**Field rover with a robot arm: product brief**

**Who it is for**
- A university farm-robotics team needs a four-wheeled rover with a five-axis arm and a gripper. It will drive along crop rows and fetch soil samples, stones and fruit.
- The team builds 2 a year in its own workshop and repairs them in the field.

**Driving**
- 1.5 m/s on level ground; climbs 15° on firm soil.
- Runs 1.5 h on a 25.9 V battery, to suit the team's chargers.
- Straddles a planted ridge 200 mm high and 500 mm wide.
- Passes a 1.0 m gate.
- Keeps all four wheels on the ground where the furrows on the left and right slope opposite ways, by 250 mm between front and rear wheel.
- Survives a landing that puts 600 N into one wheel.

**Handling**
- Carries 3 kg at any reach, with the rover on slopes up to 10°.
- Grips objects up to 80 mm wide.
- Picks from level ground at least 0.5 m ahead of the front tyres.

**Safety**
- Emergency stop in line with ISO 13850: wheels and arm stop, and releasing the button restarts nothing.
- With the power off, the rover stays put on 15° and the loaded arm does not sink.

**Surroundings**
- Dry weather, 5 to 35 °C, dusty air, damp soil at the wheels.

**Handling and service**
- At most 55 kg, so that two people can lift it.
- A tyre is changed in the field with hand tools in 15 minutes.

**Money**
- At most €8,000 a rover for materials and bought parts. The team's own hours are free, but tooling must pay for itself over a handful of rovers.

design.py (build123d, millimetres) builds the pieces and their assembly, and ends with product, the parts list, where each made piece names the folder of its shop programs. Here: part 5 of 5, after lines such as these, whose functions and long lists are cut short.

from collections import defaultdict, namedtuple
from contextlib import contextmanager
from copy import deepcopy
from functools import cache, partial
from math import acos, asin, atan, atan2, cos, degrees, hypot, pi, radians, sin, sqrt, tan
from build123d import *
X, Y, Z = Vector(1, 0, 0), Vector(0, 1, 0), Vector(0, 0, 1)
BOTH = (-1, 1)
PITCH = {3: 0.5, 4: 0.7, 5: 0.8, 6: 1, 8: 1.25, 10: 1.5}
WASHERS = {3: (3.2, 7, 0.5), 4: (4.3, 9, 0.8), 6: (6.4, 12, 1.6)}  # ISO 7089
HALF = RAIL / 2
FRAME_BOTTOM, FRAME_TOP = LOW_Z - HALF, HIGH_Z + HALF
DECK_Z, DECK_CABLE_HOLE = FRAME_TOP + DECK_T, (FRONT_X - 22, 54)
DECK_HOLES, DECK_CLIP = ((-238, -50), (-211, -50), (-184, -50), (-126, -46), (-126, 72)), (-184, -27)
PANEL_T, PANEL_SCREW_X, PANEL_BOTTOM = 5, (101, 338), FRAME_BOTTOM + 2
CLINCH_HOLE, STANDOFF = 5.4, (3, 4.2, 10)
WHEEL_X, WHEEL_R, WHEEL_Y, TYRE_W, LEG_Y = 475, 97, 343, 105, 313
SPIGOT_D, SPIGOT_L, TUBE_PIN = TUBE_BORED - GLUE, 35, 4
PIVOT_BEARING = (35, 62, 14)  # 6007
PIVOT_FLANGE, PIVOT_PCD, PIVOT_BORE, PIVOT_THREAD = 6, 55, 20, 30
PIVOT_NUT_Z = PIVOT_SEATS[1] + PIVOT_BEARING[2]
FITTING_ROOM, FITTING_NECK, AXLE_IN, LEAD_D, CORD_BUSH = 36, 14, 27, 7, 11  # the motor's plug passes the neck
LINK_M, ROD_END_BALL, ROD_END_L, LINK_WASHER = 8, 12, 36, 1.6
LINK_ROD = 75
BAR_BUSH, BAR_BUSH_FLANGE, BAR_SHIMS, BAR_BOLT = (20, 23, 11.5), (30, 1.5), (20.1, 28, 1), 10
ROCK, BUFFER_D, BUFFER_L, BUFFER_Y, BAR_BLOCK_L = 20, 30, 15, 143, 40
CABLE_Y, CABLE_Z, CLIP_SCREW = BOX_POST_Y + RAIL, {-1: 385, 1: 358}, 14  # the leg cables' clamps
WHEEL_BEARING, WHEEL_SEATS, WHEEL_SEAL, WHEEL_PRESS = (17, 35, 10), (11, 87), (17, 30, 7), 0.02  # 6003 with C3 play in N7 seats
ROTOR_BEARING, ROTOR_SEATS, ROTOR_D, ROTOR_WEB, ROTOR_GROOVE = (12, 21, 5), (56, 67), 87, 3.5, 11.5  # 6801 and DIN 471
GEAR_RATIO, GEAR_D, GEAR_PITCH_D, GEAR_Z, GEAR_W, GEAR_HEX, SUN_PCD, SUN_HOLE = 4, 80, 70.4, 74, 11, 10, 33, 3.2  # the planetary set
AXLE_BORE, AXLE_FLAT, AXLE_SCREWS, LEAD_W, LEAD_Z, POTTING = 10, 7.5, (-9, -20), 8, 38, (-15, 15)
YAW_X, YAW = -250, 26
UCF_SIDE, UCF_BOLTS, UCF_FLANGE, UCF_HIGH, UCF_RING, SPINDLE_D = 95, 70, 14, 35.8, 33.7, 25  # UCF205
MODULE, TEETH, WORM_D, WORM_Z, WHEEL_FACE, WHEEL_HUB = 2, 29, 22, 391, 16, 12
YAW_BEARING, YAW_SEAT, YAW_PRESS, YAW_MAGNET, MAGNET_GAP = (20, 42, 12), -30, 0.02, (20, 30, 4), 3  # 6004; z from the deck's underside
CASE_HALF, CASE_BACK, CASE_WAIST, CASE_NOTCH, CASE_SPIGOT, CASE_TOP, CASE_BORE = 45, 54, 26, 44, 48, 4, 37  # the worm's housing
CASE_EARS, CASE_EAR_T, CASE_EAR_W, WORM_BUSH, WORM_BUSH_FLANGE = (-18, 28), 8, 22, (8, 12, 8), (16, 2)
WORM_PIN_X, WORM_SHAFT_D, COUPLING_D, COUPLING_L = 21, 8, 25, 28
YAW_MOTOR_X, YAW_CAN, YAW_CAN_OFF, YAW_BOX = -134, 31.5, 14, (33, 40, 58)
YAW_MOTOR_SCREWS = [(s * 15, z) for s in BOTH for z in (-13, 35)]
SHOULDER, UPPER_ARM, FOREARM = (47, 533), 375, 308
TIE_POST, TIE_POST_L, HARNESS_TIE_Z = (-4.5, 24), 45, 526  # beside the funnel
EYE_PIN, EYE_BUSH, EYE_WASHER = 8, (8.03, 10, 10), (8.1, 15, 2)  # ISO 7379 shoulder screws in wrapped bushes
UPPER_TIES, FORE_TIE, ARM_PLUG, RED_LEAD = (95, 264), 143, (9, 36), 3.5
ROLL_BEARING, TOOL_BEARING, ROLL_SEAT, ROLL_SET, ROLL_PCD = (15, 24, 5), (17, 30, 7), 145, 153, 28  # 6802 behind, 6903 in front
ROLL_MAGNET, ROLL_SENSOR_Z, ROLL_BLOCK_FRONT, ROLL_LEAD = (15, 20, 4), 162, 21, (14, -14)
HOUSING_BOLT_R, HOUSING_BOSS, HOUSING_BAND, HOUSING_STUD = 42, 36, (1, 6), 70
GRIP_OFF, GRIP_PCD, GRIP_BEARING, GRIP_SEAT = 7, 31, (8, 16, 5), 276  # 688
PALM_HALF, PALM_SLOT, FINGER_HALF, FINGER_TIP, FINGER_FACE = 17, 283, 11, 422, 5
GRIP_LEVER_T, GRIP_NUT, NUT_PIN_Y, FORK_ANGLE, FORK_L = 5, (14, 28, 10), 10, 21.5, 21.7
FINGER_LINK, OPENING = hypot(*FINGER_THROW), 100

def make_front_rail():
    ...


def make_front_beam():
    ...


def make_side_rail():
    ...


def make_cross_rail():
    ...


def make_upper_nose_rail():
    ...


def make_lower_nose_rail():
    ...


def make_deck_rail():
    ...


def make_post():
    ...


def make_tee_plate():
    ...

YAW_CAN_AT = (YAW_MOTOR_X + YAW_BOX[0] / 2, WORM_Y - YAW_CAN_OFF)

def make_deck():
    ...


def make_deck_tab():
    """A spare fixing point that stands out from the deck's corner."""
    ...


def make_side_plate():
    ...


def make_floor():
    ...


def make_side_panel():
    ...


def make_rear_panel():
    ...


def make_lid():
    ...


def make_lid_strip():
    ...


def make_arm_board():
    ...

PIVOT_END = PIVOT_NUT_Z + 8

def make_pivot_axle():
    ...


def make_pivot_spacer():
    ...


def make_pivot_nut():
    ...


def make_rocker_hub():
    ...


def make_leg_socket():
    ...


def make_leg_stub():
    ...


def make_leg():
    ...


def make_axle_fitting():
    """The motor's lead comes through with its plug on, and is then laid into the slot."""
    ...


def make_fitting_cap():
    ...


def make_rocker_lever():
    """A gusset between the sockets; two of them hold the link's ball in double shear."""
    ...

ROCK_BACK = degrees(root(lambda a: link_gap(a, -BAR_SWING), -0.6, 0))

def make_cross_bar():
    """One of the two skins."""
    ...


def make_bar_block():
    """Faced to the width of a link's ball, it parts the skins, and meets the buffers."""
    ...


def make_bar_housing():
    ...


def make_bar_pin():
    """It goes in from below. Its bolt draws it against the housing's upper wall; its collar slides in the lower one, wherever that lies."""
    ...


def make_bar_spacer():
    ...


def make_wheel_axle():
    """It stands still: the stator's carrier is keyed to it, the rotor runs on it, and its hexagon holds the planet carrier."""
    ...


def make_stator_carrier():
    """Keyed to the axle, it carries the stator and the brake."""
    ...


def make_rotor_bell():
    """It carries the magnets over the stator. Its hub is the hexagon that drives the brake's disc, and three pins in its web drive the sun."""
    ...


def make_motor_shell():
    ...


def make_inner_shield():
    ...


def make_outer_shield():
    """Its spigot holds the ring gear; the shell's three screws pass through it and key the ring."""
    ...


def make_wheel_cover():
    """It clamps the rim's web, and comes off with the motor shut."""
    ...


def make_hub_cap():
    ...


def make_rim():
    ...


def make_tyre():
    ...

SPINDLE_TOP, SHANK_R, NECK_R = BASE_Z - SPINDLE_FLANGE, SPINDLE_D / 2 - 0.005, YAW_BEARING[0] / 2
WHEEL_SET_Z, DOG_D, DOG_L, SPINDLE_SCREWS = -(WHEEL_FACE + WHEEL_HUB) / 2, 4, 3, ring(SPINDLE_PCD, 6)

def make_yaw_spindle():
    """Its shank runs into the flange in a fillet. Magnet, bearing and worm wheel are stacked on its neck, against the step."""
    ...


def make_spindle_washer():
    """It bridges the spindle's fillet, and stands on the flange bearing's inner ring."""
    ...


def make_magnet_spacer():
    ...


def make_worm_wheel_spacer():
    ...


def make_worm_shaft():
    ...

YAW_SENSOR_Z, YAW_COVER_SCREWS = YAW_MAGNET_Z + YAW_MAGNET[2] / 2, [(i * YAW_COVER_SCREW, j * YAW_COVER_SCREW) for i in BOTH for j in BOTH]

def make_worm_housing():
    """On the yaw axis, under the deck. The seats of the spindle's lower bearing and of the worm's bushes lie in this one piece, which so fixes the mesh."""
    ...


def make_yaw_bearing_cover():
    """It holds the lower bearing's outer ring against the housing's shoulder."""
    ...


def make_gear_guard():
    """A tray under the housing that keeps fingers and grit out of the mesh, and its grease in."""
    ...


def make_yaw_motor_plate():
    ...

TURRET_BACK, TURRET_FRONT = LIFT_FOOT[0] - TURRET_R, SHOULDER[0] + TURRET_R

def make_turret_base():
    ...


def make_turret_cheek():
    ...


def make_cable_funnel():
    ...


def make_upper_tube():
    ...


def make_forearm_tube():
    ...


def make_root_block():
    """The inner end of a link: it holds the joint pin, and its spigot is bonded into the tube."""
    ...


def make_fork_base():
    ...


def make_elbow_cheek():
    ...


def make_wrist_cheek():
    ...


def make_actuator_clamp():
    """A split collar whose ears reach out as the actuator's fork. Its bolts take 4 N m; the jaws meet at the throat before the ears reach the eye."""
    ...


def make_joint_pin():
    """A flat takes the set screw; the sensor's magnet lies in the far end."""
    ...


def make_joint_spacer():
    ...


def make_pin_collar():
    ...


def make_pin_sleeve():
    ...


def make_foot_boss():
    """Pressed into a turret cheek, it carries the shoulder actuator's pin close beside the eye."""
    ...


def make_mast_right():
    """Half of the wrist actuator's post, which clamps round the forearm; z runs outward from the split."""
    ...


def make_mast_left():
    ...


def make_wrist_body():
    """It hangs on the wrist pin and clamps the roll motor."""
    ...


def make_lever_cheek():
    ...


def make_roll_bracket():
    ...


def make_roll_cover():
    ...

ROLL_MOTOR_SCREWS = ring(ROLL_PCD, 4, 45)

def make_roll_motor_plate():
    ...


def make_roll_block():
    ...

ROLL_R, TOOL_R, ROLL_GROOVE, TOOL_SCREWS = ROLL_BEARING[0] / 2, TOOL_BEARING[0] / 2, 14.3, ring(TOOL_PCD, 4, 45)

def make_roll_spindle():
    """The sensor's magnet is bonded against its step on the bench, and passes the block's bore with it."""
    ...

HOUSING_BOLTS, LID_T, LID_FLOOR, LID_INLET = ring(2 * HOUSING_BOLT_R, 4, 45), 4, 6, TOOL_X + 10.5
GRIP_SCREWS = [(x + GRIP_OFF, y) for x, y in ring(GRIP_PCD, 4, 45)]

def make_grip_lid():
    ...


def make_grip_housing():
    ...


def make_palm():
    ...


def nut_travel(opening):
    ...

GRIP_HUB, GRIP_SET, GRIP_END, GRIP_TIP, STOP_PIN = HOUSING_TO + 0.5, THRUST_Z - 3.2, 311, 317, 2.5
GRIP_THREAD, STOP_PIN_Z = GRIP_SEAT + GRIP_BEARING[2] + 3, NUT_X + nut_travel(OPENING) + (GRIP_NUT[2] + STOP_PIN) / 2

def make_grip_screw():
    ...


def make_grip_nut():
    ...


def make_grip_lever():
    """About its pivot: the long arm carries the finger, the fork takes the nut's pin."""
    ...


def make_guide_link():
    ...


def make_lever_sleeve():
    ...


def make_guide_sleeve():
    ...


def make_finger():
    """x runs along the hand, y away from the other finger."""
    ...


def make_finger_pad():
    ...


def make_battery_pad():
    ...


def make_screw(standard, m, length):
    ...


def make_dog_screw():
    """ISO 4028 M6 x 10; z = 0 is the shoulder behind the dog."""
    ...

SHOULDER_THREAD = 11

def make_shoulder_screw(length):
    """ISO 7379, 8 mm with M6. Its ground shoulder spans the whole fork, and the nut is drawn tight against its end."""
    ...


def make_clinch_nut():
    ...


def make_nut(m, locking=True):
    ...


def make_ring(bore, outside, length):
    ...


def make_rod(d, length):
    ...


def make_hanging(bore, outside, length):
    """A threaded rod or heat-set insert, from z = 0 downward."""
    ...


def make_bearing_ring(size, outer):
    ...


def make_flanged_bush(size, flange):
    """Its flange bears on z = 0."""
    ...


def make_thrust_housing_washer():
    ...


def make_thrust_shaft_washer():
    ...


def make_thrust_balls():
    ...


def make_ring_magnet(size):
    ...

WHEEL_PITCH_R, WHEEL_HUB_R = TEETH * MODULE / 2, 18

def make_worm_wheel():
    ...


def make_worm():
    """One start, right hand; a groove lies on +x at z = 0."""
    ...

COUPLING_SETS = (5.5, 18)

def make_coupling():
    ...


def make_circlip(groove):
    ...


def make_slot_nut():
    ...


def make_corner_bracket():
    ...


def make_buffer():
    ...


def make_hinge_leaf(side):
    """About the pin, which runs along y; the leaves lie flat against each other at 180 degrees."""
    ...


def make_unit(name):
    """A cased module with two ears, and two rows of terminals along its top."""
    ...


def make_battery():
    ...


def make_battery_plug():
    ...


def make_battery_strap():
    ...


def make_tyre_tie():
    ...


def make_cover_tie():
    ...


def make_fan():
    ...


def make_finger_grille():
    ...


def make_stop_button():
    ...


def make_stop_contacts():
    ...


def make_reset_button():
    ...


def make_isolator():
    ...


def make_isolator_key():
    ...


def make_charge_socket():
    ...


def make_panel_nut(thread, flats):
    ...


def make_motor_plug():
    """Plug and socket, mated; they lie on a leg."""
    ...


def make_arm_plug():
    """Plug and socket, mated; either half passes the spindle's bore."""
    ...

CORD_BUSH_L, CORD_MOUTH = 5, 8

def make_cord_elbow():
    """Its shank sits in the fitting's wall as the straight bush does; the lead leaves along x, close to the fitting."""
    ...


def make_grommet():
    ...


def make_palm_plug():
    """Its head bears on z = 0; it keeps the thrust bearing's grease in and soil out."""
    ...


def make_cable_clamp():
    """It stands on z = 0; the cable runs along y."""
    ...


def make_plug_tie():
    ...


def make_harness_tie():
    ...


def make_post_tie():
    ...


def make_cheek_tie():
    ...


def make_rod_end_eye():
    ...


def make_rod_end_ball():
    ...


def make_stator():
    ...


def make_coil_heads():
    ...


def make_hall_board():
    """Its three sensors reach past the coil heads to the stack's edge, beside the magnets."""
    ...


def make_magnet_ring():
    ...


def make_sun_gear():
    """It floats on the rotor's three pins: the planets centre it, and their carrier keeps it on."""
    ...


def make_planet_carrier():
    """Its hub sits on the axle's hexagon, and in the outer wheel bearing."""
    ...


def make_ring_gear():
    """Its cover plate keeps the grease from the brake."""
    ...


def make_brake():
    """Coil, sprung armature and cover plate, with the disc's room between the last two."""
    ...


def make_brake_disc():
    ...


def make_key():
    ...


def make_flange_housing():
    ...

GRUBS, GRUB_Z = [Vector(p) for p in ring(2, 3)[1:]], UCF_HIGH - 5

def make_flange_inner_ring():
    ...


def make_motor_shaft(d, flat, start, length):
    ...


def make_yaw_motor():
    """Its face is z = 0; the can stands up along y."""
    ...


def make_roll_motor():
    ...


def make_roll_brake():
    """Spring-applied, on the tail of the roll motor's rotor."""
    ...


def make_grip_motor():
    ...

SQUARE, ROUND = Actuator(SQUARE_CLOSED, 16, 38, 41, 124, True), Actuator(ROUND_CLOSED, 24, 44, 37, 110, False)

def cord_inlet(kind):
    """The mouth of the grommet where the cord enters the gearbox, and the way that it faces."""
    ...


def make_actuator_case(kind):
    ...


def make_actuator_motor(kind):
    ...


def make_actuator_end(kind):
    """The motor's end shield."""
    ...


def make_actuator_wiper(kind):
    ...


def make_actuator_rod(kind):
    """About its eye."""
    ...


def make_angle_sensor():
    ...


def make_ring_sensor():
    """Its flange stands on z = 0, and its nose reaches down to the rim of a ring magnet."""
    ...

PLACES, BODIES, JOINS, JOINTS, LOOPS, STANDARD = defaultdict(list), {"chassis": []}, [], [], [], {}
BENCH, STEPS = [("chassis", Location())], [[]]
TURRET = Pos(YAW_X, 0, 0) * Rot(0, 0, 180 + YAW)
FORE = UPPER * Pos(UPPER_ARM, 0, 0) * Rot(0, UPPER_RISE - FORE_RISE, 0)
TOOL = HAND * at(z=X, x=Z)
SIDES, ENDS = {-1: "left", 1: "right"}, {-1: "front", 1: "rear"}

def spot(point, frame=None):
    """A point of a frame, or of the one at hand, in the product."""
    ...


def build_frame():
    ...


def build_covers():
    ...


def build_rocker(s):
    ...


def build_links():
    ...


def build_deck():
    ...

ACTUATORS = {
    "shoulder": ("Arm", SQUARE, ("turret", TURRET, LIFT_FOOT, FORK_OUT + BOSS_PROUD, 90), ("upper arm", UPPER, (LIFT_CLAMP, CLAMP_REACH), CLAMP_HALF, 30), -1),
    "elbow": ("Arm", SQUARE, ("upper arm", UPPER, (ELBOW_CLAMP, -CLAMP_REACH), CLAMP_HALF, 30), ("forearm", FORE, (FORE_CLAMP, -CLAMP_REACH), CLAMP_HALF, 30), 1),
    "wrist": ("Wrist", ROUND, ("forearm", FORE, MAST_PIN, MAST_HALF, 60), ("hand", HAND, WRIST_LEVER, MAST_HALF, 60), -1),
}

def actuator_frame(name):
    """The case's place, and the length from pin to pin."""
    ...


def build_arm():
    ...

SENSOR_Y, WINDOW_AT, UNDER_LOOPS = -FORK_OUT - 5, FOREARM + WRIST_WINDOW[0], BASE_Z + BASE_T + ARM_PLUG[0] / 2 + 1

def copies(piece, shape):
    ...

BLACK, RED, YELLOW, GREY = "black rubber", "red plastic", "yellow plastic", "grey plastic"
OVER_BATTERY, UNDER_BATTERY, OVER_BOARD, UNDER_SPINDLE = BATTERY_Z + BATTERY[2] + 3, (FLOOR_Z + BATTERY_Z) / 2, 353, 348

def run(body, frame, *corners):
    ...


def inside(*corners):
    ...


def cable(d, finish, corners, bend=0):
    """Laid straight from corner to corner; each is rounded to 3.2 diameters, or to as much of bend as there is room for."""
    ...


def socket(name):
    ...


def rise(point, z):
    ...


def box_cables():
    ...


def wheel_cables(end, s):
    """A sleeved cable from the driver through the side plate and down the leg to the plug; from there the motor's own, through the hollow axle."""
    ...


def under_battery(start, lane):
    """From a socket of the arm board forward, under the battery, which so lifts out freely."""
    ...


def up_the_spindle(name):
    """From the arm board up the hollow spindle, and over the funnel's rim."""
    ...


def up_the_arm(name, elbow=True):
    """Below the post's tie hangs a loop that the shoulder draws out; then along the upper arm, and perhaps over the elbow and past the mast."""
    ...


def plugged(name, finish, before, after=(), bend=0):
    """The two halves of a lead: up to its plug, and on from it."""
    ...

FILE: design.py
def arm_cables():
    turret, fore, hand, tool = (partial(run, *pair) for pair in (("turret", TURRET), ("forearm", FORE), ("hand", TOOL), ("tool", TOOL)))
    gearbox = lambda name, *corners: run(name + " actuator", actuator_frame(name)[0], *corners, cord_inlet(ACTUATORS[name][1])[0])
    can = Vector(*YAW_CAN_AT, WORM_Z + YAW_BOX[2] + 40)
    hole, clip = Vector(*DECK_CABLE_HOLE, can.Z), Vector(DECK_CLIP[0], DECK_CLIP[1] - CLIP_SCREW, FRAME_TOP - HALF)
    yaw_sensor, roll_sensor = Vector(YAW_X, -CASE_WAIST - 3, FRAME_TOP + YAW_SENSOR_Z), Vector(ROLL_BLOCK_FRONT + 3, 0, ROLL_SENSOR_Z)
    grip = lambda s: tool((-62, s * 1.3, LID_INLET), (GRIP_OFF - 5, s * 1.3, LID_INLET))
    to_window = lambda name, lane: up_the_arm(name) + fore((196, lane, 31), (WINDOW_AT - 4 * (lane < 0), lane, 31))
    edge = TURRET_BACK - RED_LEAD / 2 - 0.1
    return [
        cable(4, GREY, inside(*under_battery(socket("yaw"), hole.Y), *rise(hole, UNDER_BATTERY)[::-1], can + (hole - can).normalized() * 13)),
        cable(2.5, BLACK, inside(*under_battery(socket("yaw angle"), clip.Y), (-100, clip.Y, UNDER_BATTERY), (-100, clip.Y, clip.Z), clip - X * 10, (-205, -50, yaw_sensor.Z),
                                 (YAW_X, -50, yaw_sensor.Z), yaw_sensor)),
        *plugged("shoulder", RED, inside(*under_battery(socket("shoulder"), -50), (-44, -50, UNDER_BATTERY), (-44, -185, UNDER_BATTERY + 5), (-82, -205, 390), (-112, -165, 406),
                                         (-139, -110, 443), (-189, -71, 466)) + turret((-2, 52, 470), (-26, 37, 468)),
                 turret((edge, 40, 548), (edge, 40, 578), (-80, 36, 578), (-84, 30, 535), (-78, 0, 535), (-78, 0, 560)) + gearbox("shoulder")),
        *plugged("elbow", BLACK, up_the_spindle("elbow"), turret((115, 20, 514), (157, 15, 548), (194, 8, 592)) + gearbox("elbow"), 30),
        *plugged("wrist", BLACK, up_the_arm("wrist", False), fore((45, 47, 40), (135, 36, 110), (188, 35, 160), (182, 22, 196)) + gearbox("wrist", (82, 0, 38)), 30),
        *plugged("roll", BLACK, up_the_arm("roll"), fore((WINDOW_AT - 8, -14, -40), (WINDOW_AT - 22, -10, -78)) + hand((-55, 0, 27), (-16, 0, 27)), 20),
        cable(2, BLACK, hand(roll_sensor, roll_sensor + X * 9, (33, -4, 135), (*ROLL_LEAD, 116), (*ROLL_LEAD, 38), (11.3, -11.3, 29))),
        *plugged("grip", RED, to_window("grip", 25) + fore((WINDOW_AT, 14, -35)), hand((-112, 10, 230), (-98, 10, 325), (-66, 4, 290)) + grip(1), 20),
        *plugged("grip count", YELLOW, to_window("grip count", 29) + fore((WINDOW_AT, 28, 0)), fore((216, 40, -89), (213, 40, -122)) + hand((-165, 10, 163), (-132, 10, LID_INLET)) + grip(-1), 30),
        *plugged("shoulder angle", BLACK, up_the_spindle("shoulder angle")[:-1], turret((27, SENSOR_Y, 486), (27, SENSOR_Y, SHOULDER[1]), (SHOULDER[0] - 11, SENSOR_Y, SHOULDER[1]))),
        *plugged("elbow angle", BLACK, up_the_arm("elbow angle", False)),
        *plugged("wrist angle", BLACK, to_window("wrist angle", -24) + fore((WINDOW_AT - 4, -24, 0))),
    ]


def cables():
    return box_cables() + [c for end in BOTH for s in BOTH for c in wheel_cables(end, s)] + arm_cables()


if __name__ == "__main__":
    build_frame()
    build_deck()
    build_covers()
    for side in BOTH:
        build_rocker(side)
    build_links()
    build_arm()
    assembly = Compound(children=[
        *copies("Side rail", make_side_rail()),  # Side rail
        *copies("Cross rail", make_cross_rail()),  # Cross rail
        *copies("Button screw M5x25", make_screw("ISO7380", 5, 25)),  # Button screw M5x25
        *copies("Slot nut", make_slot_nut()),  # Slot nut
        *copies("Floor", make_floor()),  # Floor
        *copies("Clinch nut", make_clinch_nut()),  # Clinch nut
        *copies("Board standoff", make_ring(*STANDOFF)),  # Board standoff
        *copies("Battery pad", make_battery_pad()),  # Battery pad
        *copies("Button screw M5x8", make_screw("ISO7380", 5, 8)),  # Button screw M5x8
        *copies("Post", make_post()),  # Post
        *copies("Cable clamp", make_cable_clamp()),  # Cable clamp
        *copies("Battery", make_battery()),  # Battery
        *copies("Battery plug", make_battery_plug()),  # Battery plug
        *copies("Battery strap", make_battery_strap()),  # Battery strap
        *copies("Wheel driver", make_unit("Wheel driver")),  # Wheel driver
        *copies("Converter", make_unit("Converter")),  # Converter
        *copies("Radio", make_unit("Radio")),  # Radio
        *copies("Computer", make_unit("Computer")),  # Computer
        *copies("Fuse block", make_unit("Fuse block")),  # Fuse block
        *copies("Contactor", make_unit("Contactor")),  # Contactor
        *copies("Safety relay", make_unit("Safety relay")),  # Safety relay
        *copies("Chopper", make_unit("Chopper")),  # Chopper
        *copies("Switch receiver", make_unit("Switch receiver")),  # Switch receiver
        *copies("Button screw M4x8", make_screw("ISO7380", 4, 8)),  # Button screw M4x8
        *copies("Arm board", make_arm_board()),  # Arm board
        *copies("Button screw M3x6", make_screw("ISO7380", 3, 6)),  # Button screw M3x6
        *copies("Front rail", make_front_rail()),  # Front rail
        *copies("Front beam", make_front_beam()),  # Front beam
        *copies("Button screw M5x20", make_screw("ISO7380", 5, 20)),  # Button screw M5x20
        *copies("Button screw M5x45", make_screw("ISO7380", 5, 45)),  # Button screw M5x45
        *copies("Button screw M5x6", make_screw("ISO7380", 5, 6)),  # Button screw M5x6
        *copies("Corner bracket", make_corner_bracket()),  # Corner bracket
        *copies("Lower nose rail", make_lower_nose_rail()),  # Lower nose rail
        *copies("Upper nose rail", make_upper_nose_rail()),  # Upper nose rail
        *copies("Tee plate", make_tee_plate()),  # Tee plate
        *copies("Deck rail", make_deck_rail()),  # Deck rail
        *copies("Deck", make_deck()),  # Deck
        *copies("Deck tab", make_deck_tab()),  # Deck tab
        *copies("Button screw M5x12", make_screw("ISO7380", 5, 12)),  # Button screw M5x12
        *copies("Grommet", make_grommet()),  # Grommet
        *copies("Button screw M5x16", make_screw("ISO7380", 5, 16)),  # Button screw M5x16
        *copies("Worm housing", make_worm_housing()),  # Worm housing
        *copies("Yaw bearing inner ring", make_bearing_ring(YAW_BEARING, False)),  # Yaw bearing inner ring
        *copies("Yaw bearing outer ring", make_bearing_ring(YAW_BEARING, True)),  # Yaw bearing outer ring
        *copies("Yaw magnet", make_ring_magnet(YAW_MAGNET)),  # Yaw magnet
        *copies("Magnet spacer", make_magnet_spacer()),  # Magnet spacer
        *copies("Yaw bearing cover", make_yaw_bearing_cover()),  # Yaw bearing cover
        *copies("Worm wheel spacer", make_worm_wheel_spacer()),  # Worm wheel spacer
        *copies("Ring sensor", make_ring_sensor()),  # Ring sensor
        *copies("Button screw M3x8", make_screw("ISO7380", 3, 8)),  # Button screw M3x8
        *copies("Flange bearing", make_flange_housing()),  # Flange bearing
        *copies("Flange bearing ring", make_flange_inner_ring()),  # Flange bearing ring
        *copies("Button screw M10x35", make_screw("ISO7380", 10, 35)),  # Button screw M10x35
        *copies("Lock nut M10", make_nut(10)),  # Lock nut M10
        *copies("Turret base", make_turret_base()),  # Turret base
        *copies("Yaw spindle", make_yaw_spindle()),  # Yaw spindle
        *copies("Spindle washer", make_spindle_washer()),  # Spindle washer
        *copies("Spring pin 4x45", make_rod(TUBE_PIN, TIE_POST_L)),  # Spring pin 4x45
        *copies("Cap screw M5x14", make_screw("ISO4762", 5, 14)),  # Cap screw M5x14
        *copies("Cable funnel", make_cable_funnel()),  # Cable funnel
        *copies("Turret cheek", make_turret_cheek()),  # Turret cheek
        *copies("Joint bush", make_flanged_bush((10, 12, 7), (18, 1))),  # Joint bush
        *copies("Foot boss", make_foot_boss()),  # Foot boss
        *copies("Countersunk screw M5x16", make_screw("ISO10642", 5, 16)),  # Countersunk screw M5x16
        *copies("Set screw M6x6", make_screw("ISO4026", 6, 6)),  # Set screw M6x6
        *copies("Worm wheel", make_worm_wheel()),  # Worm wheel
        *copies("Dog screw", make_dog_screw()),  # Dog screw
        *copies("Yaw motor", make_yaw_motor()),  # Yaw motor
        *copies("Yaw motor shaft", make_motor_shaft(8, 7, 3, 15)),  # Yaw motor shaft
        *copies("Yaw motor plate", make_yaw_motor_plate()),  # Yaw motor plate
        *copies("Button screw M4x12", make_screw("ISO7380", 4, 12)),  # Button screw M4x12
        *copies("Coupling", make_coupling()),  # Coupling
        *copies("Set screw M4x5", make_screw("ISO4026", 4, 5)),  # Set screw M4x5
        *copies("Button screw M5x14", make_screw("ISO7380", 5, 14)),  # Button screw M5x14
        *copies("Worm bush", make_flanged_bush(WORM_BUSH, WORM_BUSH_FLANGE)),  # Worm bush
        *copies("Worm", make_worm()),  # Worm
        *copies("Worm shaft", make_worm_shaft()),  # Worm shaft
        *copies("Spring pin 3x16", make_rod(3, 16)),  # Spring pin 3x16
        *copies("Gear guard", make_gear_guard()),  # Gear guard
        *copies("Button screw M5x10", make_screw("ISO7380", 5, 10)),  # Button screw M5x10
        *copies("Side panel", make_side_panel()),  # Side panel
        *copies("Fan", make_fan()),  # Fan
        *copies("Finger grille", make_finger_grille()),  # Finger grille
        *copies("Button screw M4x40", make_screw("ISO7380", 4, 40)),  # Button screw M4x40
        *copies("Lock nut M4", make_nut(4)),  # Lock nut M4
        *copies("Rear panel", make_rear_panel()),  # Rear panel
        *copies("Stop button", make_stop_button()),  # Stop button
        *copies("Panel nut M22", make_panel_nut(22, 27)),  # Panel nut M22
        *copies("Stop contacts", make_stop_contacts()),  # Stop contacts
        *copies("Isolator", make_isolator()),  # Isolator
        *copies("Isolator key", make_isolator_key()),  # Isolator key
        *copies("Charging socket", make_charge_socket()),  # Charging socket
        *copies("Reset button", make_reset_button()),  # Reset button
        *copies("Panel nut M16", make_panel_nut(16, 19)),  # Panel nut M16
        *copies("Lid strip", make_lid_strip()),  # Lid strip
        *copies("Lid", make_lid()),  # Lid
        *copies("Hinge fixed leaf", make_hinge_leaf(1)),  # Hinge fixed leaf
        *copies("Hinge moving leaf", make_hinge_leaf(-1)),  # Hinge moving leaf
        *copies("Countersunk screw M4x14", make_screw("ISO10642", 4, 14)),  # Countersunk screw M4x14
        *copies("Side plate", make_side_plate()),  # Side plate
        *copies("Pivot axle", make_pivot_axle()),  # Pivot axle
        *copies("Washer M5", make_ring(5.3, 10, 1)),  # Washer M5
        *copies("Rocker hub", make_rocker_hub()),  # Rocker hub
        *copies("Rocker lever", make_rocker_lever()),  # Rocker lever
        *copies("Leg socket", make_leg_socket()),  # Leg socket
        *copies("Leg", make_leg()),  # Leg
        *copies("Spring pin 4x40", make_rod(4, 40)),  # Spring pin 4x40
        *copies("Axle fitting", make_axle_fitting()),  # Axle fitting
        *copies("Leg stub", make_leg_stub()),  # Leg stub
        *copies("Spring pin 4x35", make_rod(4, 35)),  # Spring pin 4x35
        *copies("Cord bush", make_ring(LEAD_D, CORD_BUSH, CORD_BUSH_L)),  # Cord bush
        *copies("Cord elbow", make_cord_elbow()),  # Cord elbow
        *copies("Fitting cap", make_fitting_cap()),  # Fitting cap
        *copies("Motor plug", make_motor_plug()),  # Motor plug
        *copies("Plug tie", make_plug_tie()),  # Plug tie
        *copies("Pivot bearing inner ring", make_bearing_ring(PIVOT_BEARING, False)),  # Pivot bearing inner ring
        *copies("Pivot bearing outer ring", make_bearing_ring(PIVOT_BEARING, True)),  # Pivot bearing outer ring
        *copies("Pivot spacer", make_pivot_spacer()),  # Pivot spacer
        *copies("Pivot nut", make_pivot_nut()),  # Pivot nut
        *copies("Motor shell", make_motor_shell()),  # Motor shell
        *copies("Inner shield", make_inner_shield()),  # Inner shield
        *copies("Outer shield", make_outer_shield()),  # Outer shield
        *copies("Countersunk screw M4x10", make_screw("ISO10642", 4, 10)),  # Countersunk screw M4x10
        *copies("Wheel seal", make_ring(*WHEEL_SEAL)),  # Wheel seal
        *copies("Wheel bearing inner ring", make_bearing_ring(WHEEL_BEARING, False)),  # Wheel bearing inner ring
        *copies("Wheel bearing outer ring", make_bearing_ring(WHEEL_BEARING, True)),  # Wheel bearing outer ring
        *copies("Magnet ring", make_magnet_ring()),  # Magnet ring
        *copies("Wheel axle", make_wheel_axle()),  # Wheel axle
        *copies("Key", make_key()),  # Key
        *copies("Stator", make_stator()),  # Stator
        *copies("Coil heads", make_coil_heads()),  # Coil heads
        *copies("Hall board", make_hall_board()),  # Hall board
        *copies("Stator carrier", make_stator_carrier()),  # Stator carrier
        *copies("Wheel brake", make_brake()),  # Wheel brake
        *copies("Brake disc", make_brake_disc()),  # Brake disc
        *copies("Cap screw M3x14", make_screw("ISO4762", 3, 14)),  # Cap screw M3x14
        *copies("Lead potting", make_ring(LEAD_D, AXLE_BORE - 0.04, POTTING[1] - POTTING[0])),  # Lead potting
        *copies("Rotor bell", make_rotor_bell()),  # Rotor bell
        *copies("Rotor bearing inner ring", make_bearing_ring(ROTOR_BEARING, False)),  # Rotor bearing inner ring
        *copies("Rotor bearing outer ring", make_bearing_ring(ROTOR_BEARING, True)),  # Rotor bearing outer ring
        *copies("Dowel 3x6", make_rod(3, 6)),  # Dowel 3x6
        *copies("Rotor circlip", make_circlip(ROTOR_GROOVE)),  # Rotor circlip
        *copies("Sun gear", make_sun_gear()),  # Sun gear
        *copies("Planet carrier", make_planet_carrier()),  # Planet carrier
        *copies("Ring gear", make_ring_gear()),  # Ring gear
        *copies("Red rim", make_rim()),  # Red rim
        *copies("Tyre", make_tyre()),  # Tyre
        *copies("Tyre tie", make_tyre_tie()),  # Tyre tie
        *copies("Wheel cover", make_wheel_cover()),  # Wheel cover
        *copies("Cap screw M4x14", make_screw("ISO4762", 4, 14)),  # Cap screw M4x14
        *copies("Hub cap", make_hub_cap()),  # Hub cap
        *copies("Countersunk screw M4x12", make_screw("ISO10642", 4, 12)),  # Countersunk screw M4x12
        *copies("Set screw M6x16", make_screw("ISO4026", 6, 16)),  # Set screw M6x16
        *copies("Yellow rim", make_rim()),  # Yellow rim
        *copies("Cross bar", make_cross_bar()),  # Cross bar
        *copies("Bar housing", make_bar_housing()),  # Bar housing
        *copies("Bar block", make_bar_block()),  # Bar block
        *copies("Bar spacer", make_bar_spacer()),  # Bar spacer
        *copies("Bar shims", make_ring(*BAR_SHIMS)),  # Bar shims
        *copies("Button screw M5x30", make_screw("ISO7380", 5, 30)),  # Button screw M5x30
        *copies("Button screw M5x35", make_screw("ISO7380", 5, 35)),  # Button screw M5x35
        *copies("Button screw M8x10", make_screw("ISO7380", 8, 10)),  # Button screw M8x10
        *copies("Cap screw M10x65", make_screw("ISO4762", 10, 65)),  # Cap screw M10x65
        *copies("Bar bush", make_flanged_bush(BAR_BUSH, BAR_BUSH_FLANGE)),  # Bar bush
        *copies("Bar pin", make_bar_pin()),  # Bar pin
        *copies("Rocker stop", make_buffer()),  # Rocker stop
        *copies("Link rod", make_hanging(0, LINK_M, LINK_ROD)),  # Link rod
        *copies("Nut M8", make_nut(8, False)),  # Nut M8
        *copies("Rod end", make_rod_end_eye()),  # Rod end
        *copies("Rod end ball", make_rod_end_ball()),  # Rod end ball
        *copies("Washer M8", make_ring(8.4, 16, LINK_WASHER)),  # Washer M8
        *copies("Cap screw M8x45", make_screw("ISO4762", 8, 45)),  # Cap screw M8x45
        *copies("Cap screw M8x35", make_screw("ISO4762", 8, 35)),  # Cap screw M8x35
        *copies("Lock nut M8", make_nut(8)),  # Lock nut M8
        *copies("Lock nut M6", make_nut(6)),  # Lock nut M6
        *copies("Fork base", make_fork_base()),  # Fork base
        *copies("Upper tube", make_upper_tube()),  # Upper tube
        *copies("Actuator clamp", make_actuator_clamp()),  # Actuator clamp
        *copies("Button screw M5x40", make_screw("ISO7380", 5, 40)),  # Button screw M5x40
        *copies("Lock nut M5", make_nut(5)),  # Lock nut M5
        *copies("Root block", make_root_block()),  # Root block
        *copies("Elbow cheek", make_elbow_cheek()),  # Elbow cheek
        *copies("Joint spacer", make_joint_spacer()),  # Joint spacer

        *copies("Joint pin", make_joint_pin()),  # Joint pin
        *copies("Sensor magnet", make_rod(6, 2.5)),  # Sensor magnet
        *copies("Pin collar", make_pin_collar()),  # Pin collar
        *copies("Forearm tube", make_forearm_tube()),  # Forearm tube
        *copies("Wrist cheek", make_wrist_cheek()),  # Wrist cheek
        *copies("Right mast half", make_mast_right()),  # Right mast half
        *copies("Left mast half", make_mast_left()),  # Left mast half
        *copies("Eye bush", make_ring(*EYE_BUSH)),  # Eye bush
        *copies("Washer M4", make_ring(*WASHERS[4])),  # Washer M4
        *copies("Cap screw M4x65", make_screw("ISO4762", 4, 65)),  # Cap screw M4x65
        *copies("Cap screw M4x50", make_screw("ISO4762", 4, 50)),  # Cap screw M4x50
        *copies("Wrist body", make_wrist_body()),  # Wrist body
        *copies("Insert M4", make_hanging(4, 5, 6)),  # Insert M4
        *copies("Lever cheek", make_lever_cheek()),  # Lever cheek
        *copies("Roll block", make_roll_block()),  # Roll block
        *copies("Roll bearing inner ring", make_bearing_ring(ROLL_BEARING, False)),  # Roll bearing inner ring
        *copies("Roll bearing outer ring", make_bearing_ring(ROLL_BEARING, True)),  # Roll bearing outer ring
        *copies("Tool bearing inner ring", make_bearing_ring(TOOL_BEARING, False)),  # Tool bearing inner ring
        *copies("Tool bearing outer ring", make_bearing_ring(TOOL_BEARING, True)),  # Tool bearing outer ring
        *copies("Roll spindle", make_roll_spindle()),  # Roll spindle
        *copies("Roll magnet", make_ring_magnet(ROLL_MAGNET)),  # Roll magnet
        *copies("Circlip", make_circlip(ROLL_GROOVE)),  # Circlip
        *copies("Roll motor", make_roll_motor()),  # Roll motor
        *copies("Roll motor shaft", make_motor_shaft(8, 7, 4, 20)),  # Roll motor shaft
        *copies("Roll brake", make_roll_brake()),  # Roll brake
        *copies("Roll motor plate", make_roll_motor_plate()),  # Roll motor plate
        *copies("Countersunk screw M3x10", make_screw("ISO10642", 3, 10)),  # Countersunk screw M3x10
        *copies("Set screw M4x4", make_screw("ISO4026", 4, 4)),  # Set screw M4x4
        *copies("Button screw M4x30", make_screw("ISO7380", 4, 30)),  # Button screw M4x30
        *copies("Roll bracket", make_roll_bracket()),  # Roll bracket
        *copies("Roll cover", make_roll_cover()),  # Roll cover
        *copies("Tapping screw 3.5x9.5", make_screw("TAPPING", 3.5, 9.5)),  # Tapping screw 3.5x9.5
        *copies("Cover tie", make_cover_tie()),  # Cover tie
        *copies("Grip lid", make_grip_lid()),  # Grip lid
        *copies("Grip housing", make_grip_housing()),  # Grip housing
        *copies("Grip motor", make_grip_motor()),  # Grip motor
        *copies("Grip motor shaft", make_motor_shaft(6, 5.5, 9, 21)),  # Grip motor shaft
        *copies("Grip screw", make_grip_screw()),  # Grip screw
        *copies("Thrust bearing shaft washer", make_thrust_shaft_washer()),  # Thrust bearing shaft washer
        *copies("Thrust bearing balls", make_thrust_balls()),  # Thrust bearing balls
        *copies("Thrust bearing housing washer", make_thrust_housing_washer()),  # Thrust bearing housing washer
        *copies("Palm", make_palm()),  # Palm
        *copies("Palm plug", make_palm_plug()),  # Palm plug
        *copies("Grip bearing inner ring", make_bearing_ring(GRIP_BEARING, False)),  # Grip bearing inner ring
        *copies("Grip bearing outer ring", make_bearing_ring(GRIP_BEARING, True)),  # Grip bearing outer ring
        *copies("Tapping screw 3.5x16", make_screw("TAPPING", 3.5, 16)),  # Tapping screw 3.5x16
        *copies("Grip nut", make_grip_nut()),  # Grip nut
        *copies("Dowel 3x14", make_rod(3, 14)),  # Dowel 3x14
        *copies("Spring pin 2.5x12", make_rod(2.5, 12)),  # Spring pin 2.5x12
        *copies("Grip lever", make_grip_lever()),  # Grip lever
        *copies("Lever sleeve", make_lever_sleeve()),  # Lever sleeve
        *copies("Washer M3", make_ring(*WASHERS[3])),  # Washer M3
        *copies("Button screw M3x30", make_screw("ISO7380", 3, 30)),  # Button screw M3x30
        *copies("Finger", make_finger()),  # Finger
        *copies("Finger pad", make_finger_pad()),  # Finger pad
        *copies("Guide sleeve", make_guide_sleeve()),  # Guide sleeve
        *copies("Guide link", make_guide_link()),  # Guide link
        *copies("Button screw M3x35", make_screw("ISO7380", 3, 35)),  # Button screw M3x35
        *copies("Lock nut M3", make_nut(3)),  # Lock nut M3
        *copies("Cap screw M4x45", make_screw("ISO4762", 4, 45)),  # Cap screw M4x45
        *copies("Housing stud", make_hanging(0, 4, HOUSING_STUD)),  # Housing stud
        *copies("Set screw M4x10", make_screw("ISO4026", 4, 10)),  # Set screw M4x10
        *copies("Pin sleeve", make_pin_sleeve()),  # Pin sleeve
        *copies("Angle sensor", make_angle_sensor()),  # Angle sensor
        *copies("Button screw M3x10", make_screw("ISO7380", 3, 10)),  # Button screw M3x10
        *copies("Arm actuator case", make_actuator_case(SQUARE)),  # Arm actuator case
        *copies("Arm actuator motor", make_actuator_motor(SQUARE)),  # Arm actuator motor
        *copies("Arm actuator end shield", make_actuator_end(SQUARE)),  # Arm actuator end shield
        *copies("Arm actuator wiper", make_actuator_wiper(SQUARE)),  # Arm actuator wiper
        *copies("Arm actuator rod", make_actuator_rod(SQUARE)),  # Arm actuator rod
        *copies("Shoulder screw 8x90", make_shoulder_screw(90)),  # Shoulder screw 8x90
        *copies("Shoulder screw 8x30", make_shoulder_screw(30)),  # Shoulder screw 8x30
        *copies("Washer M6", make_ring(*WASHERS[6])),  # Washer M6
        *copies("Wrist actuator case", make_actuator_case(ROUND)),  # Wrist actuator case
        *copies("Wrist actuator motor", make_actuator_motor(ROUND)),  # Wrist actuator motor
        *copies("Wrist actuator end shield", make_actuator_end(ROUND)),  # Wrist actuator end shield
        *copies("Wrist actuator wiper", make_actuator_wiper(ROUND)),  # Wrist actuator wiper
        *copies("Wrist actuator rod", make_actuator_rod(ROUND)),  # Wrist actuator rod
        *copies("Shoulder screw 8x60", make_shoulder_screw(60)),  # Shoulder screw 8x60
        *copies("Pin washer", make_ring(*EYE_WASHER)),  # Pin washer
        *copies("Arm plug", make_arm_plug()),  # Arm plug
        *copies("Red arm plug", make_arm_plug()),  # Red arm plug
        *copies("White arm plug", make_arm_plug()),  # White arm plug
        *copies("Post tie", make_post_tie()),  # Post tie
        *copies("Cheek tie", make_cheek_tie()),  # Cheek tie
        *copies("Harness tie", make_harness_tie()),  # Harness tie
    ])

    def made(material, finish, *names, **more):
        return {name: {"folder": name.lower().replace(" ", "_"), "material": material, "finish": finish, **more} for name in names}

    def unit(title, parts, **more):
        """The pieces of one bought unit: name, material, finish, grams."""
        return {name: {"bought": title, "material": material, "finish": finish, "grams": grams, **(more if k == 0 else {})} for k, (name, material, finish, grams) in enumerate(parts)}

    def thread(m, start, end, male=False, pitch=None):
        return {"male": male, "d": m, "pitch": pitch or PITCH[m], "from": list(start), "to": list(end)}

    def face_threads(m, points, depth):
        return [thread(m, (*p, 0), (*p, -depth)) for p in points]

    def bearing_rings(name, title):
        return {f"{name} inner ring": {"bought": title, "finish": "steel"}, f"{name} outer ring": {"bought": title, "finish": "black rubber"}}

    def actuator(name, title, motor):
        return unit(title, [(f"{name} case", "aluminium", "aluminium", 370), (f"{name} motor", "steel", motor, 280), (f"{name} end shield", "zinc", "zinc", 20),
                            (f"{name} wiper", "PA6", "black plastic", 10), (f"{name} rod", "stainless steel", "chrome", 250)])

    ALLOY, PROFILE, SHEET, STEEL = "aluminium 6061-T6", "aluminium 6063-T6", "aluminium 5052-H32", "steel C45"
    HUB_MOTOR = "frameless outrunner motor 84 x 20, 27 slots, 30 magnets, Hall sensors, thermistor, 24 V, 0.33 N m/A, 0.85 ohm, 1.33 N m at 4 A and 600 rpm"
    WHEELS = [f"{ENDS[end]} {SIDES[side]} wheel" for side in BOTH for end in BOTH]

    product = {
        "name": "Four-wheel rocker rover with a five-axis arm",
        "yearly": 2,
        "pieces": {
            **made(PROFILE, "aluminium", "Front rail", "Front beam", "Side rail", "Cross rail", "Upper nose rail", "Lower nose rail", "Deck rail", "Post", "Bar housing"),
            **made(ALLOY, "aluminium", "Tee plate", "Deck", "Side plate", "Pivot spacer", "Rocker hub", "Rocker lever", "Leg socket", "Leg stub", "Axle fitting", "Fitting cap",
                   "Cross bar", "Bar block", "Bar spacer", "Motor shell", "Inner shield", "Outer shield", "Stator carrier", "Wheel cover", "Hub cap",
                   "Worm housing", "Yaw motor plate", "Turret base", "Turret cheek",
                   "Root block", "Fork base", "Elbow cheek", "Wrist cheek", "Actuator clamp", "Joint spacer", "Pin sleeve", "Foot boss", "Roll motor plate",
                   "Roll block", "Deck tab", "Rotor bell", "Magnet spacer", "Worm wheel spacer", "Yaw bearing cover"),
            **made("stainless steel 304", "stainless steel", "Guide link"),
            **made(ALLOY, "black paint", "Leg", "Upper tube", "Forearm tube"),
            **made("aluminium 7075-T6", "aluminium", "Pivot axle", threads=[thread(PIVOT_THREAD, (0, 0, PIVOT_END), (0, 0, PIVOT_NUT_Z + 2), True, 1.5)]),
            **made(ALLOY, "aluminium", "Pivot nut", threads=[thread(PIVOT_THREAD, (0, 0, 0), (0, 0, 8), pitch=1.5)]),
            **made("aluminium 7075-T6", "aluminium", "Roll spindle", "Grip lever"),
            **made(SHEET, "aluminium", "Floor", "Roll bracket"),
            **made("acrylic", "glossy black plastic", "Side panel", "Rear panel", "Lid", "Lid strip"),
            **made(STEEL, "blackened steel", "Wheel axle", "Yaw spindle"),
            **made(STEEL, "steel", "Worm shaft"),  # greased
            **made("stainless steel 303", "stainless steel", "Joint pin", "Bar pin", "Spindle washer"),
            **made("stainless steel 303", "stainless steel", "Grip screw", threads=[thread(8, (0, 0, GRIP_END), (0, 0, GRIP_THREAD), True)]),
            **made("brass C360", "brass", "Grip nut", threads=[thread(8, (0, 0, GRIP_NUT[2] / 2), (0, 0, -GRIP_NUT[2] / 2))]),
            **made("brass C360", "brass", "Lever sleeve", "Guide sleeve"),
            **made("acetal (POM)", "black plastic", "Pin collar"),
            **made("PETG", "black plastic", "Left mast half", "Right mast half", "Wrist body", "Lever cheek", "Roll cover", "Palm", "Finger", "Gear guard"),
            **made("PETG", "#e2d3ae plastic", "Cable funnel", "Grip lid", "Grip housing"),
            **made("ASA", "#c8321e plastic", "Red rim", folder="rim"),
            **made("ASA", "#d9a514 plastic", "Yellow rim", folder="rim"),
            **made("rubber NR", "#5e4230 rubber", "Tyre"),
            **made("rubber NR", "black rubber", "Finger pad", "Battery pad"),
            **made("FR4", "green", "Arm board"),
            # Screws are A2-70; the black and the zinc-plated ones are class 10.9, the shoulder screws 12.9.
            # Set screws, the pivot nuts, the link rods and all screws in tapped metal take threadlocker.
            **STANDARD,
            **{f"Washer M{m}": {"bought": f"ISO7089 M{m}"} for m in WASHERS},
            "Clinch nut": {"bought": "CLINCH M4"},
            "Board standoff": {"bought": "STANDOFF M3x10"},
            "Washer M5": {"bought": "ISO7089 M5"},
            "Washer M8": {"bought": "ISO7089 M8"},
            "Nut M8": {"bought": "ISO4032 M8"},
            "Link rod": {"bought": "ROD M8x75"},
            "Housing stud": {"bought": f"ROD M4x{HOUSING_STUD}"},
            "Insert M4": {"bought": "INSERT M4x6"},
            "Dowel 3x6": {"bought": "ISO2338 3x6"},
            "Dowel 3x14": {"bought": "ISO2338 3x14"},
            "Sensor magnet": {"bought": "MAGNET 6x2.5"},
            **{name: {"bought": f"spring pin ISO 8752 {name[11:].replace('x', ' x ')}", "material": "spring steel", "finish": "blackened steel"} for name in PLACES if name.startswith("Spring pin")},
            **unit("hammer nut for profile 20, slot 6, M5, steel", [("Slot nut", "mild steel", "zinc steel", 1)], threads=[thread(5, (0, 0, 1.3), (0, 0, -3.1))]),
            **unit("die-cast corner bracket 20 x 20 for slot 6 profile", [("Corner bracket", "aluminium", "grey zinc", 7)]),
            **unit("set screw with dog point ISO 4028 M6 x 10, 45H", [("Dog screw", "alloy steel", "blackened steel", 1.4)], threads=[thread(6, (0, 0, 10 - DOG_L), (0, 0, 0), True)]),
            **{f"Shoulder screw 8x{length}": {"bought": f"shoulder screw ISO 7379 8 x {length}, M6, 12.9, ground", "material": "alloy steel", "finish": "blackened steel", "grams": grams,
                                              "threads": [thread(6, (0, 0, -length - SHOULDER_THREAD), (0, 0, -length), True)]} for length, grams in ((30, 19), (60, 31), (90, 43))},
            **unit("washer for pins ISO 8738, 8 x 15 x 2", [("Pin washer", "steel", "zinc steel", 2)]),
            **unit("wrapped composite bush 8 x 10 x 10", [("Eye bush", "steel, bronze and PTFE", "grey steel", 2.1)]),
            **unit("shim rings DIN 988 20 x 28, a pack of 1 mm in steps of 0.1", [("Bar shims", "steel", "steel", 2.3)]),
            **unit("parallel key DIN 6885 A 5 x 5 x 10", [("Key", "steel C45", "steel", 1.8)]),
            **unit("external circlip DIN 471 12 x 1", [("Rotor circlip", "spring steel", "blackened steel", 0.5)], flexible=True),
            **unit("external circlip DIN 471 15 x 1", [("Circlip", "spring steel", "blackened steel", 0.7)], flexible=True),
            **unit("shaft seal 17 x 30 x 7, NBR", [("Wheel seal", "rubber NBR", "black rubber", 7)]),
            **unit("flanged plain bush 10 x 12 x 7, flange 18, plastic", [("Joint bush", "acetal (POM)", "dark grey plastic", 0.6)]),
            **unit("flanged sintered bush 8 x 12 x 8, flange 16 x 2", [("Worm bush", "sintered bronze", "bronze", 4.5)]),
            **unit("flanged composite bush 20 x 23 x 11.5, flange 30", [("Bar bush", "steel, bronze and PTFE", "grey steel", 13)]),
            **unit("rubber buffer 30 x 15 with M8 thread, 70 Shore A", [("Rocker stop", "rubber NR", "black rubber", 24)], threads=[thread(8, (0, 0, 0), (0, 0, 8))]),
            **unit("cable tie 3.6 x 300", [("Tyre tie", "PA6", "black plastic", 1.2)], flexible=True),
            **unit("cable tie 2.5 x 300", [("Cover tie", "PA6", "black plastic", 0.8)], flexible=True),
            **unit("hook-and-loop battery strap 25 x 400", [("Battery strap", "fabric", "black fabric", 12)]),
            **bearing_rings("Pivot bearing", "deep groove ball bearing 6007-2RS, 35 x 62 x 14"),
            **bearing_rings("Wheel bearing", "BEARING 6003"),
            **bearing_rings("Rotor bearing", "BEARING 6801"),
            **bearing_rings("Yaw bearing", "BEARING 6004"),
            **bearing_rings("Roll bearing", "BEARING 6802"),
            **bearing_rings("Tool bearing", "BEARING 6903"),
            **bearing_rings("Grip bearing", "BEARING 688"),
            **unit("thrust ball bearing 51101, 12 x 26 x 9", [(f"Thrust bearing {part}", "bearing steel 100Cr6", "steel", grams) for part, grams in (("shaft washer", 8.4), ("balls", 5.5), ("housing washer", 8.1))]),
            **unit("worm gear set, module 2, 29 teeth, one start, centres 40: throated bronze wheel, hardened and ground worm",
                   [("Worm wheel", "phosphor bronze", "bronze", 390), ("Worm", "case-hardening steel 16MnCr5", "steel", 88)],
                   threads=[thread(6, (s * WHEEL_HUB_R, 0, WHEEL_SET_Z), (s * NECK_R, 0, WHEEL_SET_Z)) for s in BOTH]),
            **unit("Oldham coupling 25 x 28, bores 8 and 8, set screws, 3 N m", [("Coupling", "aluminium", "aluminium", 28)],
                   threads=[thread(4, (COUPLING_D / 2, 0, z), (WORM_SHAFT_D / 2, 0, z)) for z in COUPLING_SETS]),
            **unit("square flange ball bearing unit with grub screws, shaft 25, four bolts 70 apart",
                   [("Flange bearing ring", "bearing steel 100Cr6", "steel", 100), ("Flange bearing", "cast iron", "#1f3d30 paint", 730)],
                   threads=[thread(6, way * UCF_RING / 2 + Z * GRUB_Z, way * SPINDLE_D / 2 + Z * GRUB_Z) for way in GRUBS]),
            **unit("female rod end M8, right-hand, bore 8, 10 kN", [("Rod end", "steel", "zinc steel", 32.7), ("Rod end ball", "bearing steel", "chrome", 10.3)],
                   threads=[thread(LINK_M, (0, 0, -ROD_END_L), (0, 0, 16 - ROD_END_L))]),
            **unit("nylon hinge 44 x 36", [("Hinge fixed leaf", "PA6", "black plastic", 6), ("Hinge moving leaf", "PA6", "black plastic", 4)]),
            **unit(HUB_MOTOR, [("Stator", "electrical steel", "dark grey steel", 345), ("Coil heads", "copper", "copper", 58), ("Hall board", "FR4", "green plastic", 3),
                               ("Magnet ring", "steel and NdFeB", "nickel", 165)]),
            **unit("planetary gearbox kit 80 x 11, 4 : 1 from sun to ring, three planets, hardened, greased, 20 N m",
                   [(name, "case-hardening steel 16MnCr5", "steel", grams) for name, grams in (("Sun gear", 32), ("Planet carrier", 145), ("Ring gear", 112))]),
            **unit("spring-applied hollow-shaft brake 63 x 16, 2 N m, 24 V 0.4 A, held open at 12 V, hexagon 27",
                   [("Wheel brake", "steel and copper", "zinc steel", 205), ("Brake disc", "friction lining", "dark grey plastic", 6)]),
            **unit("polyurethane potting compound", [("Lead potting", "polyurethane", "black rubber", 1.5)]),
            **unit("worm gear motor 24 V 60 rpm, 1.8 N m, 1.3 A, 58 x 40, shaft 8 mm, encoder", [("Yaw motor", "zinc alloy and steel", "#6f6c5c steel", 400), ("Yaw motor shaft", "steel", "steel", 8)],
                   threads=face_threads(4, YAW_MOTOR_SCREWS, 6)),
            **unit("planetary gear motor 36 x 116, 24 V, 1.5 A, 60 rpm, 3 N m, 100 : 1, with spring-applied brake 32 x 20 of 0.05 N m on the rotor",
                   [("Roll motor", "steel and zinc", "steel", 440), ("Roll motor shaft", "steel", "steel", 10), ("Roll brake", "steel and copper", "zinc steel", 70)],
                   threads=face_threads(3, ROLL_MOTOR_SCREWS, 7)),
            **unit("spur gear motor 37 x 61, 24 V, 0.6 A, 60 rpm, 0.5 N m, with encoder", [("Grip motor", "steel and zinc", "steel", 205), ("Grip motor shaft", "steel", "steel", 6)], threads=face_threads(3, GRIP_SCREWS, 5)),
            **actuator("Arm actuator", "electric linear actuator 24 V, 3.3 A, 2000 N, 6 mm/s, stroke 100, closed 195", "black paint"),
            **actuator("Wrist actuator", "electric linear actuator 24 V, 2.5 A, 1500 N, 6 mm/s, stroke 100, closed 205", "aluminium"),
            **unit("magnetic angle sensor 12 bit, housed, 3.3 V", [("Angle sensor", "PA6", "black plastic", 8)]),
            **unit("absolute magnetic angle sensor for ring magnets, side-shaft, 12 bit, housed, 3.3 V", [("Ring sensor", "PA6", "black plastic", 2)]),
            **unit("diametrically magnetised ring magnet 30 x 20 x 4", [("Yaw magnet", "NdFeB", "nickel", 12)]),
            **unit("diametrically magnetised ring magnet 20 x 15 x 4", [("Roll magnet", "NdFeB", "nickel", 4)]),
            **unit("lithium-ion battery pack 25.9 V 20 Ah, with 100 A protection board and thermistor", [("Battery", "cells in PVC", "black plastic", 4300)]),
            **unit("battery plug XT90, 90 A", [("Battery plug", "PA6", "yellow plastic", 15)]),
            **unit("brushless motor driver 24 V 20 A, Hall and thermistor inputs, CAN, enable input 24 V that also feeds the brake output 1 A", [("Wheel driver", "aluminium", "blue paint", 110)]),
            **unit("DC converter 24 V to 5 V 10 A", [("Converter", "aluminium", "aluminium", 100)]),
            **unit("radio link 5 GHz with satellite receiver and inertial sensor, 5 V 5 W", [("Radio", "ABS", "white plastic", 50)]),
            **unit("single-board computer with CAN, cased, 5 V 15 W", [("Computer", "aluminium", "dark grey paint", 280)]),
            **unit("fuse block 32 V, two buses, 80 A main fuse and 12 blade fuses, with minus bar", [("Fuse block", "PA6", "black plastic", 160)]),
            **unit("contactor 24 V coil, 100 A, with coil diode", [("Contactor", "PA6", "black plastic", 200)]),
            **unit("safety relay 24 V 2 W, two channels, monitored reset, three safety contacts of 6 A and a signal contact", [("Safety relay", "PA6", "yellow plastic", 150)]),
            **unit("brake chopper with resistor, for a 24 V bus, clamps at 31 V, 150 W", [("Chopper", "aluminium", "aluminium", 190)]),
            **unit("fail-safe wireless hold-to-run switch, hand-held, with 24 V receiver and safety contacts of 2 A", [("Switch receiver", "PA6", "yellow plastic", 50)]),
            **unit("fan 60 x 25, 24 V 2 W", [("Fan", "PBT", "black plastic", 55)]),
            **unit("wire finger guard 60 x 60, holes 50 apart", [("Finger grille", "mild steel", "chrome", 9)]),
            **unit("latching mushroom emergency stop switch, M22, 2 NC, 10 A", [("Stop button", "PA6", "red plastic", 32), ("Stop contacts", "PA6", "grey plastic", 28)],
                   threads=[thread(22, (0, 0, -13), (0, 0, 0), True, 1.5)]),
            **unit("battery isolator switch, M22, 48 V 100 A, with key", [("Isolator", "PA6", "black plastic", 90), ("Isolator key", "PA6", "red plastic", 5)],
                   threads=[thread(22, (0, 0, 12), (0, 0, -PANEL_T), True, 1.5)]),
            **unit("momentary push-button switch, M16, 1 NO, 24 V 2 A", [("Reset button", "brass", "blue paint", 16)], threads=[thread(16, (0, 0, -14), (0, 0, 0), True, 1)]),
            **unit("keyed charging socket, M16, 2 poles, 10 A, with a break contact that its plug opens", [("Charging socket", "zinc", "nickel", 14)], threads=[thread(16, (0, 0, -12), (0, 0, 0), True, 1)]),
            **unit("panel nut M22 x 1.5, brass", [("Panel nut M22", "brass", "nickel", 6)], threads=[thread(22, (0, 0, 0), (0, 0, 3), pitch=1.5)]),
            **unit("panel nut M16 x 1, brass", [("Panel nut M16", "brass", "nickel", 3)], threads=[thread(16, (0, 0, 0), (0, 0, 3), pitch=1)]),
            **unit("sealed, keyed motor plug and socket, 13 across, 3 poles of 20 A and 8 signal poles", [("Motor plug", "PA6", "black plastic", 12)]),
            **{name: {"bought": "sealed, keyed in-line plug and socket, 9 across, up to 8 poles of 4 A", "material": "PA6", "finish": f"{colour} plastic", "grams": 4}
               for name, colour in (("Arm plug", "black"), ("Red arm plug", "red"), ("White arm plug", "white"))},
            **unit("cable clamp for 10 mm, one screw", [("Cable clamp", "PA6", "black plastic", 2)]),
            **unit("rubber grommet 5 x 12, groove 5", [("Grommet", "rubber EPDM", "black rubber", 1)]),
            **unit("push-in rubber blanking plug for a 6 mm hole, head 8", [("Palm plug", "rubber NBR", "black rubber", 0.2)]),
            **unit("split rubber cord grip bush 7 x 11 x 5", [("Cord bush", "rubber EPDM", "black rubber", 1)]),
            **unit("split right-angle cord grip bush 7 x 11", [("Cord elbow", "rubber EPDM", "black rubber", 2)]),
            **{name: {"bought": f"cable tie 3.6 x {length}", "material": "PA6", "finish": "black plastic", "grams": 0.7, "flexible": True}
               for name, length in (("Plug tie", 200), ("Harness tie", 180), ("Cheek tie", 150), ("Post tie", 100))},
        },
        "bodies": BODIES,
        # Welds are TIG fillets of 4 mm with 5356 filler; tubes are bonded with epoxy, magnet rings and ring gears with retaining compound.
        # The wheel bearings' outer rings turn under the load: their seats are 0.02 tight, which lasts through 50 K of warming (the rated torque gives 40),
        #   and they and the rotors' outer rings are fitted with retaining compound for 150 C, which holds them beyond that.
        "joins": JOINS,
        "joints": JOINTS,
        "loops": LOOPS,
        "stops": [
            {"joint": "left rocker", "at": ROCK, "between": ["Bar block-1", "Rocker stop-1"]},
            {"joint": "left rocker", "at": round(ROCK_BACK, 2), "between": ["Bar block-1", "Rocker stop-3"]},
            {"joint": "grip", "at": nut_travel(0), "between": ["Finger pad-1", "Finger pad-2"]},
            {"joint": "grip", "at": nut_travel(OPENING), "between": ["Grip nut-1", "Spring pin 2.5x12-1"]},
            {"joint": "lid", "at": 0, "between": ["Lid-1", "Side rail-3"]},
            {"joint": "lid", "at": 180, "between": ["Hinge moving leaf-1", "Hinge fixed leaf-1"]},
        ],
        "couples": [
            *[{"follows": wheel + " rotor", "drive": wheel, "ratio": -GEAR_RATIO, "between": [f"Sun gear-{k}", f"Ring gear-{k}"], "unit": True} for k, wheel in enumerate(WHEELS, 1)],
            {"follows": "worm", "drive": "yaw", "ratio": TEETH, "between": ["Worm-1", "Worm wheel-1"]},
            {"follows": "grip screw", "drive": "grip", "ratio": -360 / PITCH[8], "between": ["Grip screw-1", "Grip nut-1"]},
        ],
        "rolls": {"along": [-1, 0, 0], "wheels": [[wheel, f"Tyre-{k}"] for k, wheel in enumerate(WHEELS, 1)]},
        # An actuator's joint is rated where its lever is shortest: shoulder 45 to 81 mm, elbow 155 to 188, wrist 30 to 44.
        # The arm board's current limits set the peaks: the shoulder pushes 1900 N at most, the wrist 900 N, and the elbow, on its long lever, 320 N.
        # With the arm out the elbow so stalls at 50 to 95 N on the tool. In any pose the controller works this force out from the currents and angles, and stops at 60 N.
        "drives": [
            *[{"joint": wheel, "by": [f"Stator-{k}", f"Magnet ring-{k}"], "rated": 5, "peak": 14, "speed": 900, "brake": True} for k, wheel in enumerate(WHEELS, 1)],  # 4 : 1 at 95 %
            {"joint": "yaw", "by": ["Yaw motor-1", "Yaw motor shaft-1"], "rated": 18, "peak": 30, "speed": 12},  # 29 : 1 at 36 %
            {"joint": "shoulder", "by": ["Arm actuator case-1", "Arm actuator rod-1"], "rated": 67, "peak": 85, "speed": 5},
            {"joint": "elbow", "by": ["Arm actuator case-2", "Arm actuator rod-2"], "rated": 44, "peak": 50, "speed": 2},
            {"joint": "wrist", "by": ["Wrist actuator case-1", "Wrist actuator rod-1"], "rated": 26, "peak": 27, "speed": 8},
            {"joint": "wrist roll", "by": ["Roll motor-1", "Roll motor shaft-1"], "rated": 3, "peak": 4.5, "speed": 300, "brake": True},
            {"joint": "grip", "by": ["Grip motor-1", "Grip motor shaft-1"], "rated": 600, "peak": 640, "speed": 1.25},  # at the nut; 100 N a finger
        ],
        "tools": [{"on": "Palm-1", "at": spot((0, 0, FINGER_TIP - 15), TOOL), "payload_kg": 3}],
        # Rails: 25.9 V from the battery (80 A main fuse) through the isolator to the fuse block; from there through the contactor to the drives and the chopper,
        #   and unswitched to the converter, the fans (0.2 A), the safety relay (3 A fuse) and the arm board's logic (1 A fuse); 5 V, 10 A from the converter; 3.3 V, 0.15 A on the arm board.
        # Stop button: its two contacts are the safety relay's two channels, with the charging socket's break contact in one. The relay's contacts feed the contactor's coil (0.2 A),
        #   the wheel drivers' enable and brake supply (1.6 A) and the arm bridges' enable, which runs through the wireless switch's receiver and powers it; its signal contact tells the computer. These are the yellow cables in the box.
        #   After a stop or a charge the relay stays open until the reset button is pressed and let go, and the computer then waits for a new command.
        #   The brakes hang on the unswitched side, so a wheel that rolls cannot keep them open; the chopper takes what the motors return, and a TVS guards the arm board.
        # Wheel motors (4 A, 11.3 A at 14 N m), Hall sensors, thermistors and brakes (0.4 A to open, 0.2 A held): wheel drivers 1 to 4 (20 A each, 20 A fuses), by the sleeved
        #   leg cables and the motors' leads (3 x 1.5 mm2 and 8 signal cores), which are potted in the axles. At 5 N m a wheel loses 14 W in the copper and 2.4 W in the brake.
        #   A driver lowers its current when the winding passes 90 C.
        # Shoulder (3.2 A), elbow (0.74 A), wrist (1.6 A), grip (0.64 A), roll (2.4 A) and yaw (2.1 A): bridges 1 to 6 of the arm board (15 A fuse); the first four report their current.
        #   The shoulder's red cable runs outside the turret, the yaw motor's through the deck, the others through the spindle. Each lead of the arm parts at a plug.
        # Five absolute angle sensors, inputs of the arm board: yaw by a lead under the deck; shoulder, elbow and wrist through the spindle; roll by its motor's cable.
        # Encoders: the yaw's shares its motor's cable; the grip's has the yellow one, and counts from the shut fingers, which the current tells.
        # Computer and radio: 5 V; CAN runs from the computer to the arm board and the wheel drivers. The charging socket has a 10 A fuse, behind the isolator.
        # The arm's screws and worm lock themselves. The roll brake holds 5 N m at the gripper; the arm board opens it (0.15 A, by the roll motor's cable)
        #   only while the roll axis turns and the enable is up. Through its gearing each wheel brake holds 8 N m; the four hold the laden rover on 40 degrees.
        "cables": cables(),
        "order": STEPS[0],
        "show": [
            {"move": {"roll": 400}, "seconds": 1.2},
            {"move": {"yaw": -YAW, "elbow": 25, "wrist": 20, "grip": nut_travel(OPENING)}, "seconds": 1.2},
            {"move": {"shoulder": -42, "wrist roll": 90}, "seconds": 1.4},
            {"move": {"grip": nut_travel(30)}, "seconds": 0.6},
            {"move": {"shoulder": 0, "elbow": 5, "wrist": 70, "yaw": -80}, "seconds": 1.6},
        ],
        "spec": {
            "grams": 42000,
            "volts": 25.9,
            "run_hours": 1.5,
            "loads": [  # the payload in the fingers, and a landing at five times the weight on one wheel
                *[{"on": f"Finger-{k}", "newtons": 15, "way": -Z, "at": spot((0, side * 11, FINGER_TIP - 15), TOOL)} for k, side in enumerate(BOTH, 1)],
                {"on": "Tyre-1", "newtons": 600, "way": Z, "at": (-WHEEL_X, -WHEEL_Y - TYRE_W / 2, 0)},
            ],
        },
    }
